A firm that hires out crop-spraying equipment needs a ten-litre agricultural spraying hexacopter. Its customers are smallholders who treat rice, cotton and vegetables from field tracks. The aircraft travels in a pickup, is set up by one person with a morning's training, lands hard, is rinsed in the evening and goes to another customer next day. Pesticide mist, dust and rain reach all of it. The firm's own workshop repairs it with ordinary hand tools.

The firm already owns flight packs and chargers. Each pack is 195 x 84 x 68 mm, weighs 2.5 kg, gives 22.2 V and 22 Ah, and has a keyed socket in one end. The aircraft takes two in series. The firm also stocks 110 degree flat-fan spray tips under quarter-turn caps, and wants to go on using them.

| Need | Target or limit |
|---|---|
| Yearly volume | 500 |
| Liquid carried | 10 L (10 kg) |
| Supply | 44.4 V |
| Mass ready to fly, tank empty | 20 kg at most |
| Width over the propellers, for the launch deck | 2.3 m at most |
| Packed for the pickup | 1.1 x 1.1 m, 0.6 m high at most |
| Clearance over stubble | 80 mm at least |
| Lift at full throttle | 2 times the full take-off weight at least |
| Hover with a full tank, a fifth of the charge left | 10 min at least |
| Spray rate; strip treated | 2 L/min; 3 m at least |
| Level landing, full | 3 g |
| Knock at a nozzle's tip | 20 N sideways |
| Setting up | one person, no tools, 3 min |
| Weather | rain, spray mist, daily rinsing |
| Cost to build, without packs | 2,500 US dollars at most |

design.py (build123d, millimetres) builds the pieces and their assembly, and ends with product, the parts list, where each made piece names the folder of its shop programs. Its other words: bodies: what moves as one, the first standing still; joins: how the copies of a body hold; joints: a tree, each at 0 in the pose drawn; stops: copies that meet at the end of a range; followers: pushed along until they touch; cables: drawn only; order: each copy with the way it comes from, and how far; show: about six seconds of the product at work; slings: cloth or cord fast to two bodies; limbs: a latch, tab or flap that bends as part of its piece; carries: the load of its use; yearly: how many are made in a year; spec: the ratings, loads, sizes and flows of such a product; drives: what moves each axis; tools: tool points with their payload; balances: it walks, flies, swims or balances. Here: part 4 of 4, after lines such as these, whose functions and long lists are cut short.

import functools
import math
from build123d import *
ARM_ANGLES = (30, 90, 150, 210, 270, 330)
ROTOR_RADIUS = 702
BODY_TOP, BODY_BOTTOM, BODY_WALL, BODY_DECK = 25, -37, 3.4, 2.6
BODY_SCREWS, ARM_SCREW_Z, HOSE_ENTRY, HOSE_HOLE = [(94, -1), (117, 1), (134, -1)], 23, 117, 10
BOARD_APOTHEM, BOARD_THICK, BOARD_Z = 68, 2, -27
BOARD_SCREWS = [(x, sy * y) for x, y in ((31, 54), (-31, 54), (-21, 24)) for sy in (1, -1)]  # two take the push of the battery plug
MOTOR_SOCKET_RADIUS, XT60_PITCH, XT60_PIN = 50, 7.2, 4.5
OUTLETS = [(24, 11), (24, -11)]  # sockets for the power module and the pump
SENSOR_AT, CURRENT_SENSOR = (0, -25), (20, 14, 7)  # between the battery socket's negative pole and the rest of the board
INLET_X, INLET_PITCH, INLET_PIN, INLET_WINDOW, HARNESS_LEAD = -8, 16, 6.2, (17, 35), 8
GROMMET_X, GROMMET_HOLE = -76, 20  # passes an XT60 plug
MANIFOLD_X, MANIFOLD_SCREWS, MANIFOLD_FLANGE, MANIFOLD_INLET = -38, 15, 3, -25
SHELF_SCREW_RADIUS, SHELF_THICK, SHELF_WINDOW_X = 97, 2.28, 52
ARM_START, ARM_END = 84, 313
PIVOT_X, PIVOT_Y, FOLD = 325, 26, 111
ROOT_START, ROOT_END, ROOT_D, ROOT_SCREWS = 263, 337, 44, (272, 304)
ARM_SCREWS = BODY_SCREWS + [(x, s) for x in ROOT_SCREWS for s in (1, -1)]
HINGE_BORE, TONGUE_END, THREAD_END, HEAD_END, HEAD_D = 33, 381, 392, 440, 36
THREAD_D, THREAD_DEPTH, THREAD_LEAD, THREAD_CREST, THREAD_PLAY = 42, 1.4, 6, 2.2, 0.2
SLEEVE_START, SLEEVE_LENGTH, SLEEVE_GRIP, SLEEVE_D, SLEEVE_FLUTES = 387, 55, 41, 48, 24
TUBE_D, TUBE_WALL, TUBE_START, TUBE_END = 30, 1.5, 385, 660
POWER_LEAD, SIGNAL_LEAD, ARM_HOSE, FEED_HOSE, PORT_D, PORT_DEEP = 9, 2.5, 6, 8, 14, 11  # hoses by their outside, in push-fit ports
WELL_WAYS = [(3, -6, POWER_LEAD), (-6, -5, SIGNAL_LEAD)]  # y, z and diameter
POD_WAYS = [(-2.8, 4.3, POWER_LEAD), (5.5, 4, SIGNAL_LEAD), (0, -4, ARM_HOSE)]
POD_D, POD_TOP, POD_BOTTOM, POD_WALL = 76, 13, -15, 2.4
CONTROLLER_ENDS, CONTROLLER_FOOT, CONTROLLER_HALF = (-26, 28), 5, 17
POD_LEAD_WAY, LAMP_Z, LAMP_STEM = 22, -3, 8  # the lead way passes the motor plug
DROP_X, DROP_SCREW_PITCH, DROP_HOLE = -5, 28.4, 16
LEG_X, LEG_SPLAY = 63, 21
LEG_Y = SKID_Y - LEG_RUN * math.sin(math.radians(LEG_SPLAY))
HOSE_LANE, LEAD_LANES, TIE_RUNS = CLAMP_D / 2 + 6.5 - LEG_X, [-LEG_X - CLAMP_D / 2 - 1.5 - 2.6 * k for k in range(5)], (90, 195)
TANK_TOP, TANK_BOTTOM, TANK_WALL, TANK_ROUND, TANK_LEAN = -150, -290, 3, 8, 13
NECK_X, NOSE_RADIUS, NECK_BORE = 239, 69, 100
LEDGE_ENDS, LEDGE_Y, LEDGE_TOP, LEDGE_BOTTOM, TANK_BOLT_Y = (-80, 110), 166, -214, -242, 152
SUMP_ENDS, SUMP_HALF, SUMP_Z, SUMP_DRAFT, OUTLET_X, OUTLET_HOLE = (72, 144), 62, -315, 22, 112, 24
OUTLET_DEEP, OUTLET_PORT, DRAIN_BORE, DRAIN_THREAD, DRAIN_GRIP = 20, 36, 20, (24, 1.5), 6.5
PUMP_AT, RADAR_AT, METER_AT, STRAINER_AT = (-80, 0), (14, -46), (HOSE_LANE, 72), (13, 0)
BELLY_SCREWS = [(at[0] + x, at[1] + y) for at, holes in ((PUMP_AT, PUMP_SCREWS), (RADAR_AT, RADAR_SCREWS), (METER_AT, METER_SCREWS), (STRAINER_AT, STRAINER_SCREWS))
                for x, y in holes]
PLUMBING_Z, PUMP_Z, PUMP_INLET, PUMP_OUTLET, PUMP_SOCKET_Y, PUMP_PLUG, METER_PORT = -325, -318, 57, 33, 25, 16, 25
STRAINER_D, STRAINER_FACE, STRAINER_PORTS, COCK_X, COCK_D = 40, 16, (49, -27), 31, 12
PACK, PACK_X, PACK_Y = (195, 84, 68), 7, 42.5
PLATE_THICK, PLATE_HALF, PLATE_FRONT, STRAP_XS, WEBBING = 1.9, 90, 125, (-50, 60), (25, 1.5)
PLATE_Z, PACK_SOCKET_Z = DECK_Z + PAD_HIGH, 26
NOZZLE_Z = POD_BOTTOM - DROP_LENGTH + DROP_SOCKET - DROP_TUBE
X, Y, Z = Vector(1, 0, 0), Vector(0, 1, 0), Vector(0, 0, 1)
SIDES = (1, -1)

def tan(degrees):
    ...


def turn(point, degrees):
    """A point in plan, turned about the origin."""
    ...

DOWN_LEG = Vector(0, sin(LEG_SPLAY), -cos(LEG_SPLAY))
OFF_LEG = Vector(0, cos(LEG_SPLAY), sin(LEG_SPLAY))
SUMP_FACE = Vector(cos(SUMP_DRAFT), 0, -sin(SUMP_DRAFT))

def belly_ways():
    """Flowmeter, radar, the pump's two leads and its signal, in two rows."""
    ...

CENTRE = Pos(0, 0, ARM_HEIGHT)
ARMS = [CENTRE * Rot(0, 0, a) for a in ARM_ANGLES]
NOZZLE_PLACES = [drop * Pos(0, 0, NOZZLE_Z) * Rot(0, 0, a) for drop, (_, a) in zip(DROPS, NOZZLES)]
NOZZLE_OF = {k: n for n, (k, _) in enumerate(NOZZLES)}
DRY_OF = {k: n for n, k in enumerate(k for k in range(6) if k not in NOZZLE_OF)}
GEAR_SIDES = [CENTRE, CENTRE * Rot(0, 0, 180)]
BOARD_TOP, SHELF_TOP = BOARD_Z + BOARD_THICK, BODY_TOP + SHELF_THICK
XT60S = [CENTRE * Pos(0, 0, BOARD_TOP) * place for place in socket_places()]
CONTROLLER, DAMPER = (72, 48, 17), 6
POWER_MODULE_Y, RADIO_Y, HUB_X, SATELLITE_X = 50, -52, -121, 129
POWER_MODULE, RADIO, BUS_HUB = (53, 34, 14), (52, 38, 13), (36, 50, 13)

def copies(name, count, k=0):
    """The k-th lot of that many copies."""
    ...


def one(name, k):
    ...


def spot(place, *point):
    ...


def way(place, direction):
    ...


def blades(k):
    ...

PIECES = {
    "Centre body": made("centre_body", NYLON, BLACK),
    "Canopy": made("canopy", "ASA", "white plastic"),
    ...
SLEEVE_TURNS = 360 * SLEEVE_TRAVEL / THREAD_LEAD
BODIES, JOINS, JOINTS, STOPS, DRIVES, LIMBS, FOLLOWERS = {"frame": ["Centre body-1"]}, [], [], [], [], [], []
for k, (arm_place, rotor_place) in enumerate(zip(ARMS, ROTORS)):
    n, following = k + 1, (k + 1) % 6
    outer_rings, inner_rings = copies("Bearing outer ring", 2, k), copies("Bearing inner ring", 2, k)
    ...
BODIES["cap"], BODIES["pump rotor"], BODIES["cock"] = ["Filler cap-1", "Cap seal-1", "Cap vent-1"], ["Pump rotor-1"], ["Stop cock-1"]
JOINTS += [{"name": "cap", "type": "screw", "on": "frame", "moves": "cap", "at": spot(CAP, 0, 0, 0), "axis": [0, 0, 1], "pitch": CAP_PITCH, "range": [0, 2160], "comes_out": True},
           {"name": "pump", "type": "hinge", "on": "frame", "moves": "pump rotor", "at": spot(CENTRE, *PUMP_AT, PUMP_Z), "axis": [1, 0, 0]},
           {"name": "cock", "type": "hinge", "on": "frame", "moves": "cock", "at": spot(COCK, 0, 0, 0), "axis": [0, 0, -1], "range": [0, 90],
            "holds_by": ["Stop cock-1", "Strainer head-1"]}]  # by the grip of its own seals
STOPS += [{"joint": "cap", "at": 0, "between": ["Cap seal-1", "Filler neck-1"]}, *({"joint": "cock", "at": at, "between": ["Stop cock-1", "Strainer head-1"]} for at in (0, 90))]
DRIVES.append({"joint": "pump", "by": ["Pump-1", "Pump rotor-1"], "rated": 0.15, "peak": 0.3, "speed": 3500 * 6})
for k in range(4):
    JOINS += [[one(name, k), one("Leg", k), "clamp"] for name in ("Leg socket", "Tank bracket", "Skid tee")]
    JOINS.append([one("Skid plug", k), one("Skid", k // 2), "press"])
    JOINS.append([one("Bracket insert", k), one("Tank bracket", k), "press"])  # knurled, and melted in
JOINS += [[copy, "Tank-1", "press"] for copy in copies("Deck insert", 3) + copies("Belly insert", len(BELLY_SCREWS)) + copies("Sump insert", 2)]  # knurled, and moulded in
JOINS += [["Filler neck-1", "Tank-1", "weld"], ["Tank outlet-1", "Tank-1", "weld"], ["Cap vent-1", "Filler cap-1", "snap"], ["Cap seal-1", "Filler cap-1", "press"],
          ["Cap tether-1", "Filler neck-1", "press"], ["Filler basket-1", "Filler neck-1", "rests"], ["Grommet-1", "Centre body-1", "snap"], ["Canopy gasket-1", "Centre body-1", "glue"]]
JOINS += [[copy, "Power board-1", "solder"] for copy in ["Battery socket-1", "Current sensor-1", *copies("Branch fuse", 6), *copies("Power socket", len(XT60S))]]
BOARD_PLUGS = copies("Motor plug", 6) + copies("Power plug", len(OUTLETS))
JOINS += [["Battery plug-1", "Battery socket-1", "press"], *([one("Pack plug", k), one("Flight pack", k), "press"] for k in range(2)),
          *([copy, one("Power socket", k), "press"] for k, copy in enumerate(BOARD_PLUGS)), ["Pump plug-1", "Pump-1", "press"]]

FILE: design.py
# The avionics are stuck down with foam tape, and peel off
JOINS += [["Flight controller-1", "Damping pad-1", "glue"],
          *([f"{name}-1", "Avionics shelf-1", "glue"] for name in ("Damping pad", "Power module", "Radio receiver", "Bus hub", "Satellite receiver"))]
# Straps close by hook and loop, and ties by their ratchet
JOINS += [[band, other, "tie"] for band in copies("Pack strap", 2) for other in copies("Flight pack", 2)]
JOINS += [[band, "Leg-2", "tie"] for band in copies("Cable tie", len(TIE_RUNS))]


def cable(d, finish, corners, place=CENTRE, arm=None):
    """A cable along the given corners, each bent at 3.5 diameters or more; past an arm's pivot it lies on that arm."""
    points = [Vector(*p) for p in corners]
    legs = [b - a for a, b in zip(points, points[1:])]
    wants = [0] + [max(3.5 * d * tan(a.get_angle(b) / 2), 2) for a, b in zip(legs, legs[1:])] + [0]
    through = []
    for a, run, start, end in zip(points, legs, wants, wants[1:]):
        heading, share = run.normalized(), run.length / (start + end or 1)
        if start and end and run.length < max(start + end + 1, 15):
            stations = [start * share]
        else:
            stations = [start * min(1, share), run.length - end * min(1, share)]
        for p in (a + heading * s for s in stations):
            through.append([arm if arm and p.X > PIVOT_X else "frame", spot(place, *p), way(place, heading)])
    return {"d": d, "finish": finish, "through": through}


def seen_from(angle, *points):
    """Points of the body, in the frame of the arm at that angle."""
    return [(*turn(p, -angle), p[2]) for p in points]


def along_the_arm(y, z, clock, first, way):
    """Side by side through the hinge's trough, with loose turns before and behind it, and to its way in the bung.
    The turns hold about 60 mm of slack; a full fold takes 31 to 43 of it, and they spring back as the arm spreads."""
    def turns(start, steps):
        return [(start + SLACK_PITCH * k / 6, *turn((SLACK_RADIUS, 0), clock + 60 * k)) for k in steps]

    lane = [(x, y, z) for x in (ARM_END, ROOT_END + 6, TONGUE_END)]
    return [*turns(SLACK_STARTS[0], range(first, 12)), *lane, *turns(SLACK_STARTS[1], range(15)), (TUBE_END - 12, *way[:2])]


def down_the_leg(x, top, foot, under):
    """Out from under the body, clear of the packs' way, down the left rear leg, and in under the tank."""
    return [(x, LEG_Y + (BODY_BOTTOM - z) * tan(LEG_SPLAY), z) for z in (top, foot)] + [(x, *under)]


# Rails
#   44.4 V (52.2 V at most), 92 A hovering, 280 A at full throttle: two fused packs in series by a 6 AWG harness. Its plugs in the packs' backs
#   are the isolators, and are reached from behind; its third plug is screwed under the body, in the power board's socket.
#     Each motor controller, 15 A hovering and 47 A at full throttle: a 50 A fuse and a socket of the board, and a twisted pair of 12 AWG in a braided sleeve
#     inside the arm. The stator's three pins plug into it as the motor is set on its pod.
#     Pump, 1.4 A, and power module, 1 A: sockets of the board with sand-filled ceramic fuses, 5 A, left undrawn, which break 10 kA at 125 V DC; the packs can give 2.3 kA.
#   12 V 2 A from the power module: bus hub, terrain radar. 5 V 3 A from it: flight controller, radio, satellite receiver, flowmeter, current sensor.
# Signals, each in a sheath with its supply and return, and with a keyed plug that is left undrawn
#   Flight controller M1 to M6: a three-core lead to each motor controller; a twin lead from that to the pod's lamp. P1: pump driver, by the pump's plug. K1: flowmeter. A1: current sensor.
#   RC: radio receiver. CAN: satellite receiver, and the terrain radar through the hub.
#   There are no brakes, encoders or stop button: the pilot disarms by radio, and each controller stops when its signal fails.
RED, DARK, HOSE = "red rubber", "black rubber", "clear"
PLUG_TOP, PORT_Z, PACK_Z = BOARD_TOP + 22, SHELF_TOP + 10, PLATE_Z + PLATE_THICK + PACK_SOCKET_Z
POLE_X, HARNESS_X, HARNESS_Z, CONTROLLER_X = PACK_X - PACK[0] / 2 + 12, PACK_X - PACK[0] / 2 - 46, -89, ROTOR_RADIUS + CONTROLLER_ENDS[0]
SLACK_STARTS, SLACK_PITCH, SLACK_RADIUS = (130, 414), 90, 9.5
CABLES = []
for k, (angle, arm_place) in enumerate(zip(ARM_ANGLES, ARMS)):
    on = {"place": arm_place, "arm": f"arm {k + 1}"}
    (y, z, _), way_out = WELL_WAYS[0], POD_WAYS[0]
    start = [(MOTOR_SOCKET_RADIUS + 10, y, z), (90, y, z), (112, 8, -5)]
    CABLES.append(cable(POWER_LEAD, DARK, [*start, *along_the_arm(6.5, 0, 0, 0, way_out), (CONTROLLER_X, *way_out[:2])], **on))
    end, side = (1 if k in (0, 5) else -1), (1 if k < 3 else -1)
    port_y, (y, z, _), way_out = side * (16 if k in (1, 4) else 10), WELL_WAYS[1], POD_WAYS[1]
    start = seen_from(angle, (end * CONTROLLER[0] / 2, port_y, PORT_Z), (end * (SHELF_WINDOW_X - 3), port_y, PORT_Z), (end * (SHELF_WINDOW_X - 3), port_y, 16))
    start += [(67, y, 14.5), (67, y, z), (100, y, z), (HOSE_ENTRY + 7, y, -9)]
    CABLES.append(cable(SIGNAL_LEAD, "white rubber", [*start, *along_the_arm(5, -8, -65, 1, way_out), (CONTROLLER_X, *way_out[:2])], **on))
    CABLES.append(cable(1.5, DARK, [(ROTOR_RADIUS + x, 0, LAMP_Z) for x in (CONTROLLER_ENDS[1], POD_D / 2 - 5)], **on))
    if k in NOZZLE_OF:
        x, z, drop_x, way_out = MANIFOLD_X + (9 if k in (1, 4) else -9), BODY_BOTTOM - 10, ROTOR_RADIUS + DROP_X, POD_WAYS[2]
        start = [*seen_from(angle, (x, side * (22 - PORT_DEEP), z), (x, side * 50, z)), (HOSE_ENTRY - 0.2, 0, -58), (HOSE_ENTRY - 0.2, 0, 8)]
        CABLES.append(cable(ARM_HOSE, HOSE, [*start, *along_the_arm(4, 9, 80, 1, way_out), (drop_x, *way_out[:2]), (drop_x, 0, NOZZLE_Z - 8)], **on))
for s, colour in ((1, RED), (-1, DARK)):
    y, outer = s * INLET_PITCH / 2, s * (PACK_Y + INLET_PITCH / 2)
    CABLES.append(cable(HARNESS_LEAD, colour, [(INLET_X, y, BOARD_Z - 6), (INLET_X, y, HARNESS_Z), (POLE_X, y, HARNESS_Z), (HARNESS_X, outer, HARNESS_Z),
                                               (HARNESS_X, outer, PACK_Z), (POLE_X, outer, PACK_Z)]))
    x, y, rise = OUTLETS[0][0], OUTLETS[0][1] + s * XT60_PITCH / 2, SHELF_WINDOW_X + s * 3
    CABLES.append(cable(2, colour, [(x, y, PLUG_TOP), (x, y, 8), (rise, y + 14, 8), (rise, y + 14, PORT_Z), (rise, POWER_MODULE_Y + s * 3, PORT_Z),
                                    (POWER_MODULE[0] / 2, POWER_MODULE_Y + s * 3, PORT_Z)]))
CABLES.append(cable(HARNESS_LEAD, RED, [(x, s * (PACK_Y - INLET_PITCH / 2), PACK_Z) for x, s in ((POLE_X, 1), (HARNESS_X, 1), (HARNESS_X, -1), (POLE_X, -1))]))


def to_the_belly(lane, z, *ending):
    """From that height in the well through the grommet, in two rows, to a lane on the leg."""
    (start, y, _), x = belly_ways()[lane], LEAD_LANES[lane]
    start, top = GROMMET_X + start, BODY_BOTTOM - 31 + y
    return [(start, y, z), (start, y, top), (x, 70, top), *down_the_leg(x, top, LEDGE_BOTTOM, (95, UNDER)), *(ending or [(x, 58, PUMP_Z), (x, PUMP_SOCKET_Y + PUMP_PLUG, PUMP_Z)])]


UNDER = TANK_BOTTOM - 12

for s, colour, lane in ((1, RED, 2), (-1, DARK, 3)):
    x, y = OUTLETS[1][0], OUTLETS[1][1] + s * XT60_PITCH / 2
    CABLES.append(cable(2, colour, [(x, y, PLUG_TOP), (x, y, 6), (GROMMET_X + belly_ways()[lane][0], y - 6, 6), *to_the_belly(lane, 6)]))
for x0, x, y, rest in (
        (-CONTROLLER[0] / 2, 6 - SHELF_WINDOW_X, 5, to_the_belly(0, -8, (LEAD_LANES[0], METER_AT[1], UNDER), (METER_AT[0] - 15, METER_AT[1], UNDER))),
        (HUB_X + BUS_HUB[0] / 2, -SHELF_WINDOW_X - 6, -5, to_the_belly(1, -8, (LEAD_LANES[1], 47, UNDER), (RADAR_AT[0] - 20, 47, UNDER), (RADAR_AT[0] - 20, RADAR_AT[1] + 21.5, UNDER))),
        (-CONTROLLER[0] / 2, -SHELF_WINDOW_X, 1, to_the_belly(4, 13))):
    CABLES.append(cable(2.5, DARK, [(x0, y, PORT_Z), (x, y, PORT_Z), (x, y, 15), *rest]))
CABLES += [cable(2.5, DARK, [(x0, y0, PORT_Z), (x1, y1, PORT_Z)]) for x0, y0, x1, y1 in (
    (0, POWER_MODULE_Y - POWER_MODULE[1] / 2, 0, CONTROLLER[1] / 2), (0, RADIO_Y + RADIO[1] / 2, 0, -CONTROLLER[1] / 2),
    (SATELLITE_X - 27, 0, CONTROLLER[0] / 2, 0), (HUB_X + BUS_HUB[0] / 2, -20, -CONTROLLER[0] / 2, -20))]
CABLES.append(cable(2.5, DARK, [(-POWER_MODULE[0] / 2, POWER_MODULE_Y, PORT_Z), (HUB_X, POWER_MODULE_Y, PORT_Z), (HUB_X, BUS_HUB[1] / 2, PORT_Z)]))
CABLES.append(cable(2.5, DARK, [(*SENSOR_AT, BOARD_TOP + CURRENT_SENSOR[2]), (*SENSOR_AT, 14), (SHELF_WINDOW_X - 3, -5, 14), (SHELF_WINDOW_X - 3, -5, PORT_Z),
                                (CONTROLLER[0] / 2, -5, PORT_Z)]))
# Liquid: filler basket, sump, stop cock, line strainer, pump, flowmeter, manifold, and a hose inside each of four arms to an anti-drip valve; four tips pass
# 2.4 L/min at 3 bar, and the pump's bypass opens at 4. All hoses are 10 bar polyurethane, 8 x 5.5 and 6 x 4, gripped in push-fit ports.
FEED_Z, METER_SEAT = BODY_BOTTOM + MANIFOLD_INLET, METER_PORT - PORT_DEEP
STRAINER_IN, STRAINER_OUT = (STRAINER_AT[0] + x for x in STRAINER_PORTS)
CABLES += [*(cable(FEED_HOSE, HOSE, [(start + PORT_DEEP, 0, PLUMBING_Z), (end - PORT_DEEP, 0, PLUMBING_Z)])
             for start, end in ((OUTLET_X - OUTLET_PORT, STRAINER_IN), (STRAINER_OUT, PUMP_AT[0] + PUMP_INLET))),
           cable(FEED_HOSE, HOSE, [(HOSE_LANE, y, PLUMBING_Z) for y in (PUMP_AT[1] + PUMP_OUTLET - PORT_DEEP, METER_AT[1] - METER_SEAT)]),
           cable(FEED_HOSE, HOSE, [(HOSE_LANE, 10 - PORT_DEEP, FEED_Z), *down_the_leg(HOSE_LANE, FEED_Z, LEDGE_BOTTOM - 14, (112, PLUMBING_Z)),
                                   (HOSE_LANE, METER_AT[1] + METER_SEAT, PLUMBING_Z)])]


def put(names, direction=None, travel=30, place=CENTRE, **more):
    step = {"put": [names] if isinstance(names, str) else names, **more}
    return {**step, "from": way(place, direction), "travel": travel} if direction is not None else step


def motor_steps(k):
    upper, lower = ([outer, inner] for outer, inner in zip(copies("Bearing outer ring", 2, k), copies("Bearing inner ring", 2, k)))
    bell_steps = [put(one("Motor bell", k)), put(one("Motor shaft", k), Z, 45), put(one("Magnet ring", k), -Z, 45)]
    return [put(one("Motor base", k)), put(one("Phase seal", k), -Z, 15), put(one("Stator", k), Z, 40), put(one("Wave washer", k), Z, 20), put(upper, Z, 20),
            {"group": f"balanced bell {k + 1}", "steps": bell_steps}, put(f"@balanced bell {k + 1}", Z, 50),
            put(one("Inner spacer", k), -Z, 35), put(lower, -Z, 20), put(one("Shaft washer", k), -Z, 15), put(one("Shaft screw", k), -Z, 20)]


def arm_steps(k):
    place, rows, washers = ARMS[k], copies("Arm screw", len(ARM_SCREWS), k), copies("Hinge washer", 2, k)
    entry, bung = (one(name, NOZZLE_OF[k]) for name in ("Hose grommet", "Tube bung")) if k in NOZZLE_OF else (one(name, DRY_OF[k]) for name in ("Blind grommet", "Front tube bung"))
    pod_steps = [put(one("Pod base", k)), put(one("Motor controller", k), Z), put(copies("Controller screw", 2, k), -Z, 15), put(bung, -X, 60, place),
                 put(one("Pod dowel", k), -Z, 15), put(one("Pod lamp", k), X, 20, place)]
    steps = [put(one("Inner arm", k), X, 100, place), put(rows[1], Z), put(rows[0:3:2], -Z), put(entry, -Z),
             put(one("Arm collar", k), X, 160, place),
             put(one("Hinge root", k), X, 70, place), put(rows[3::2], Z), put(rows[4::2], -Z),
             put(one("Arm clip", k), -Y, 30, place), put(copies("Clip screw", 2, k), -Y, 45, place),
             put(one("Hinge head", k), Y, 50, place), put(one("Hinge bush", k), Z, 60), put(washers[0], Z), put(one("Hinge bolt", k), Z, 70),
             put(washers[1], -Z, 20), put(one("Hinge nut", k), -Z, 15),
             put(one("Outer tube", k), X, 70, place), *(put(copy, Z * s, 15) for copy, s in zip(copies("Head dowel", 2, k), SIDES)),
             put(one("Lock sleeve", k), path=[way(place, X * 9), way(place, X * 290)], lead=THREAD_LEAD, at=spot(place, SLEEVE_START, 0, 0)),
             # The pod's leads are drawn through the arm with their plugs on; the split grommet closes round them afterwards.
             {"group": f"pod {k + 1}", "steps": pod_steps}, put(f"@pod {k + 1}", -Z, 40),
             put(one("Pod clamp", k), Z), put(copies("Pod clamp screw", 4, k), Z), put(one("Well grommet", k), -X, 15, place), put(one("Pod gasket", k), Z),
             {"group": f"motor {k + 1}", "steps": motor_steps(k)}, put(f"@motor {k + 1}", Z), put(copies("Motor screw", 4, k), -Z, 40)]
    if k in DRY_OF:
        return steps + [put(one("Pod plug", DRY_OF[k]), -Z, 15)]
    n = NOZZLE_OF[k]
    return steps + [put(one("Drop flange", n), -Z), put(copies("Drop screw", 2, n), -Z), *(put(one(name, n), -Z) for name in ("Drop tube", "Nozzle body")),
                    {"group": f"tip {n + 1}", "steps": [put(one("Nozzle cap", n)), put(one("Nozzle tip", n), Z, 40)]}, put(f"@tip {n + 1}", -Z),
                    put(one("Nozzle screw", n), -X, 15, NOZZLE_PLACES[n])]


def gear_steps(side):
    pair, place, steps = (2 * side, 2 * side + 1), GEAR_SIDES[side], []
    for k in pair:
        upper, lower = copies("Leg screw", 2, k)
        steps += [put(one("Leg socket", k), -Z), put(copies("Socket screw", 3, k), -Z), put(one("Leg", k), DOWN_LEG, 60, place),
                  put([upper, *copies("Socket clamp screw", 2, k)], X, 25, place),
                  {"group": f"bracket {k + 1}", "steps": [put(one("Tank bracket", k)), put(one("Bracket insert", k), -Z, 15)]},
                  put(f"@bracket {k + 1}", DOWN_LEG, 270, place), put([lower, *copies("Bracket clamp screw", 2, k)], X, 25, place)]
    skid_steps = [put(one("Skid", side)), *(put(one("Skid tee", k), X * s, 220, place) for k, s in zip(pair, SIDES)),
                  put(copies("Skid screw", 2, side), -OFF_LEG, 20, place), *(put(one("Skid plug", k), X * s, 20, place) for k, s in zip(pair, SIDES))]
    return steps + [{"group": f"skid {side + 1}", "steps": skid_steps}, put(f"@skid {side + 1}", DOWN_LEG, 50, place), put(copies("Tee clamp screw", 4, side), OFF_LEG, 25, place)]


def propeller_steps(k):
    """A matched pair of blades is built up aside and balanced; the hub's screws stay clear of the strap."""
    bushed = [step for blade, bush in zip(blades(k), copies("Blade bush", 2, k))
              for step in ({"group": f"bushed {blade}", "steps": [put(blade), put(bush, Z, 15)]}, put(f"@bushed {blade}", Z))]
    steps = [put(one("Propeller hub", k)), put(copies("Blade pin", 2, k), Z), put(copies("Friction washer", 2, k), Z), *bushed, put(copies("Thrust washer", 2, k), Z),
             put(one("Propeller strap", k), Z), put(copies("Strap screw", 2, k), Z)]
    return [{"group": f"balanced propeller {k + 1}", "steps": steps}, put(f"@balanced propeller {k + 1}", Z), put(copies("Hub screw", 4, k), Z)]


TANK_STEPS = [put("Tank-1"), put(copies("Deck insert", 3), Z), put(copies("Belly insert", len(BELLY_SCREWS)), -Z), put(copies("Sump insert", 2), SUMP_FACE, 15),
              put("Filler neck-1", Z), put("Tank outlet-1", -Z),
              {"group": "drain", "steps": [put("Drain plug-1"), put("Drain seal-1", Z, 50)]}, put("@drain", -Z, 50),
              put(["Pump-1", "Pump rotor-1"], -Z), put(["Strainer head-1", "Stop cock-1"], -Z, 60), put(["Flowmeter-1", "Terrain radar-1"], -Z),
              put(copies("Belly washer", len(BELLY_SCREWS)), -Z), put(copies("Belly screw", len(BELLY_SCREWS)), -Z), put("Strainer screen-1", Y, 20),
              {"group": "bowl", "steps": [put("Strainer bowl-1"), put("Strainer seal-1", -Y, 15)]}, put("@bowl", Y, 60), put(copies("Plate screw", 2), Z)]
TRAY_STEPS = [put("Battery plate-1"), put(copies("Flight pack", 2), Z), put(copies("Pack strap", 2), in_place="tied")]
BOARD_STEPS = [put("Power board-1"), put(copies("Power socket", len(XT60S)), Z), put([*copies("Branch fuse", 6), "Current sensor-1"], Z),
               put("Battery socket-1", -Z), put("Inlet seal-1", -Z)]
ORDER = [put("Centre body-1"), put(copies("Canopy insert", 6), Z), put("Grommet-1", -Z), *gear_steps(0), *gear_steps(1), *(step for k in range(6) for step in arm_steps(k)),
         put("Manifold-1", -Z), put(copies("Manifold screw", 2), -Z),
         {"group": "board", "steps": BOARD_STEPS}, put("@board", Z, 80), put(copies("Board screw", len(BOARD_SCREWS)), Z, 60), put(BOARD_PLUGS, Z, 50),
         put("Battery plug-1", -Z, 25), put(copies("Inlet screw", 2), -Z),
         put("Avionics shelf-1", Z), put(copies("Shelf screw", 6), Z),
         put([f"{name}-1" for name in ("Damping pad", "Power module", "Radio receiver", "Bus hub", "Satellite receiver")], Z), put("Flight controller-1", Z),
         {"group": "tank", "steps": TANK_STEPS}, put("@tank", -Z, 320), put(copies("Crush sleeve", 4), -Z, 45), put(copies("Tank washer", 4), -Z),
         put(copies("Tank bolt", 4), -Z, 45), put("Pump plug-1", Y, 12), put(copies("Cable tie", len(TIE_RUNS)), in_place="tied"),
         put("Canopy gasket-1", Z, 40), put("Canopy-1", Z, 40), put(copies("Canopy screw", 6), Z),
         put("Filler basket-1", Z, 80), {"group": "cap", "steps": [put("Filler cap-1"), put("Cap seal-1", -Z)]}, put("@cap", Z, 40),
         put("Cap tether-1", in_place="threaded"), put("Cap vent-1", Z, 20),  # the tether's ring is stretched over the neck before the cap goes on
         *(step for k in range(6) for step in propeller_steps(k)),
         {"group": "tray", "steps": TRAY_STEPS}, put("@tray", path=[[-19, 0, 0], [0, 0, 2], [-280, 0, 0]]), put("Plate latch-1", Z), put(copies("Pack plug", 2), -X, 25)]


def every(joint, value):
    return {f"{joint} {k + 1}": value for k in range(6)}


def spin(turns):
    return {**{f"rotor {k + 1}": (-360 if k % 2 else 360) * turns for k in range(6)}, "pump": 360 * turns}


product = {
    "name": "Ten-litre spraying hexacopter",
    "yearly": 500,
    "pieces": PIECES,
    "bodies": BODIES,
    "joins": JOINS,
    "joints": JOINTS,
    "stops": STOPS,
    "drives": DRIVES,
    "tools": [{"on": "Tank-1", "at": spot(CENTRE, 45, 0, -225), "payload_kg": 10}],
    "balances": True,
    "slings": [["Cap tether-1", "frame", "cap"]],  # its eye swivels on the vent as the cap is turned
    "limbs": LIMBS,
    "followers": FOLLOWERS,
    "cables": CABLES,
    "order": ORDER,
    "carries": [{"on": ["Tank-1"], "newtons": 235}, {"on": ["Battery plate-1"], "newtons": 120}],  # liquid and packs at the 2.4 g of full throttle
    "show": [{"move": every("fold", FOLD - 6), "seconds": 1.5}, {"move": every("fold", 0), "seconds": 1.5}, {"move": every("lock", SLEEVE_TURNS), "seconds": 1},
             {"move": spin(6), "seconds": 3, "steady": True}],
    # 27.6 kg at take-off, less 10 kg of liquid; the watts are those of a loaded hover in a breeze
    "spec": {"grams": 17600, "volts": 44.4, "watts": 4100,
             "flows": [{"of": "water", "in": spot(CENTRE, NECK_X, 0, TANK_TOP), "out": spot(CENTRE, OUTLET_X - OUTLET_PORT + 2, 0, PLUMBING_Z), "bore": 4},
                       {"of": "water", "in": spot(CENTRE, STRAINER_IN - 2, 0, PLUMBING_Z), "out": spot(CENTRE, STRAINER_OUT + 2, 0, PLUMBING_Z), "bore": 4,
                        "open": {"cock": 0}, "shut": {"cock": 90}},
                       {"of": "water", "bar": 3, "in": spot(NOZZLE_PLACES[0], 0, 0, -2), "out": spot(NOZZLE_PLACES[0], 0, 0, -64), "bore": 1}]},
}
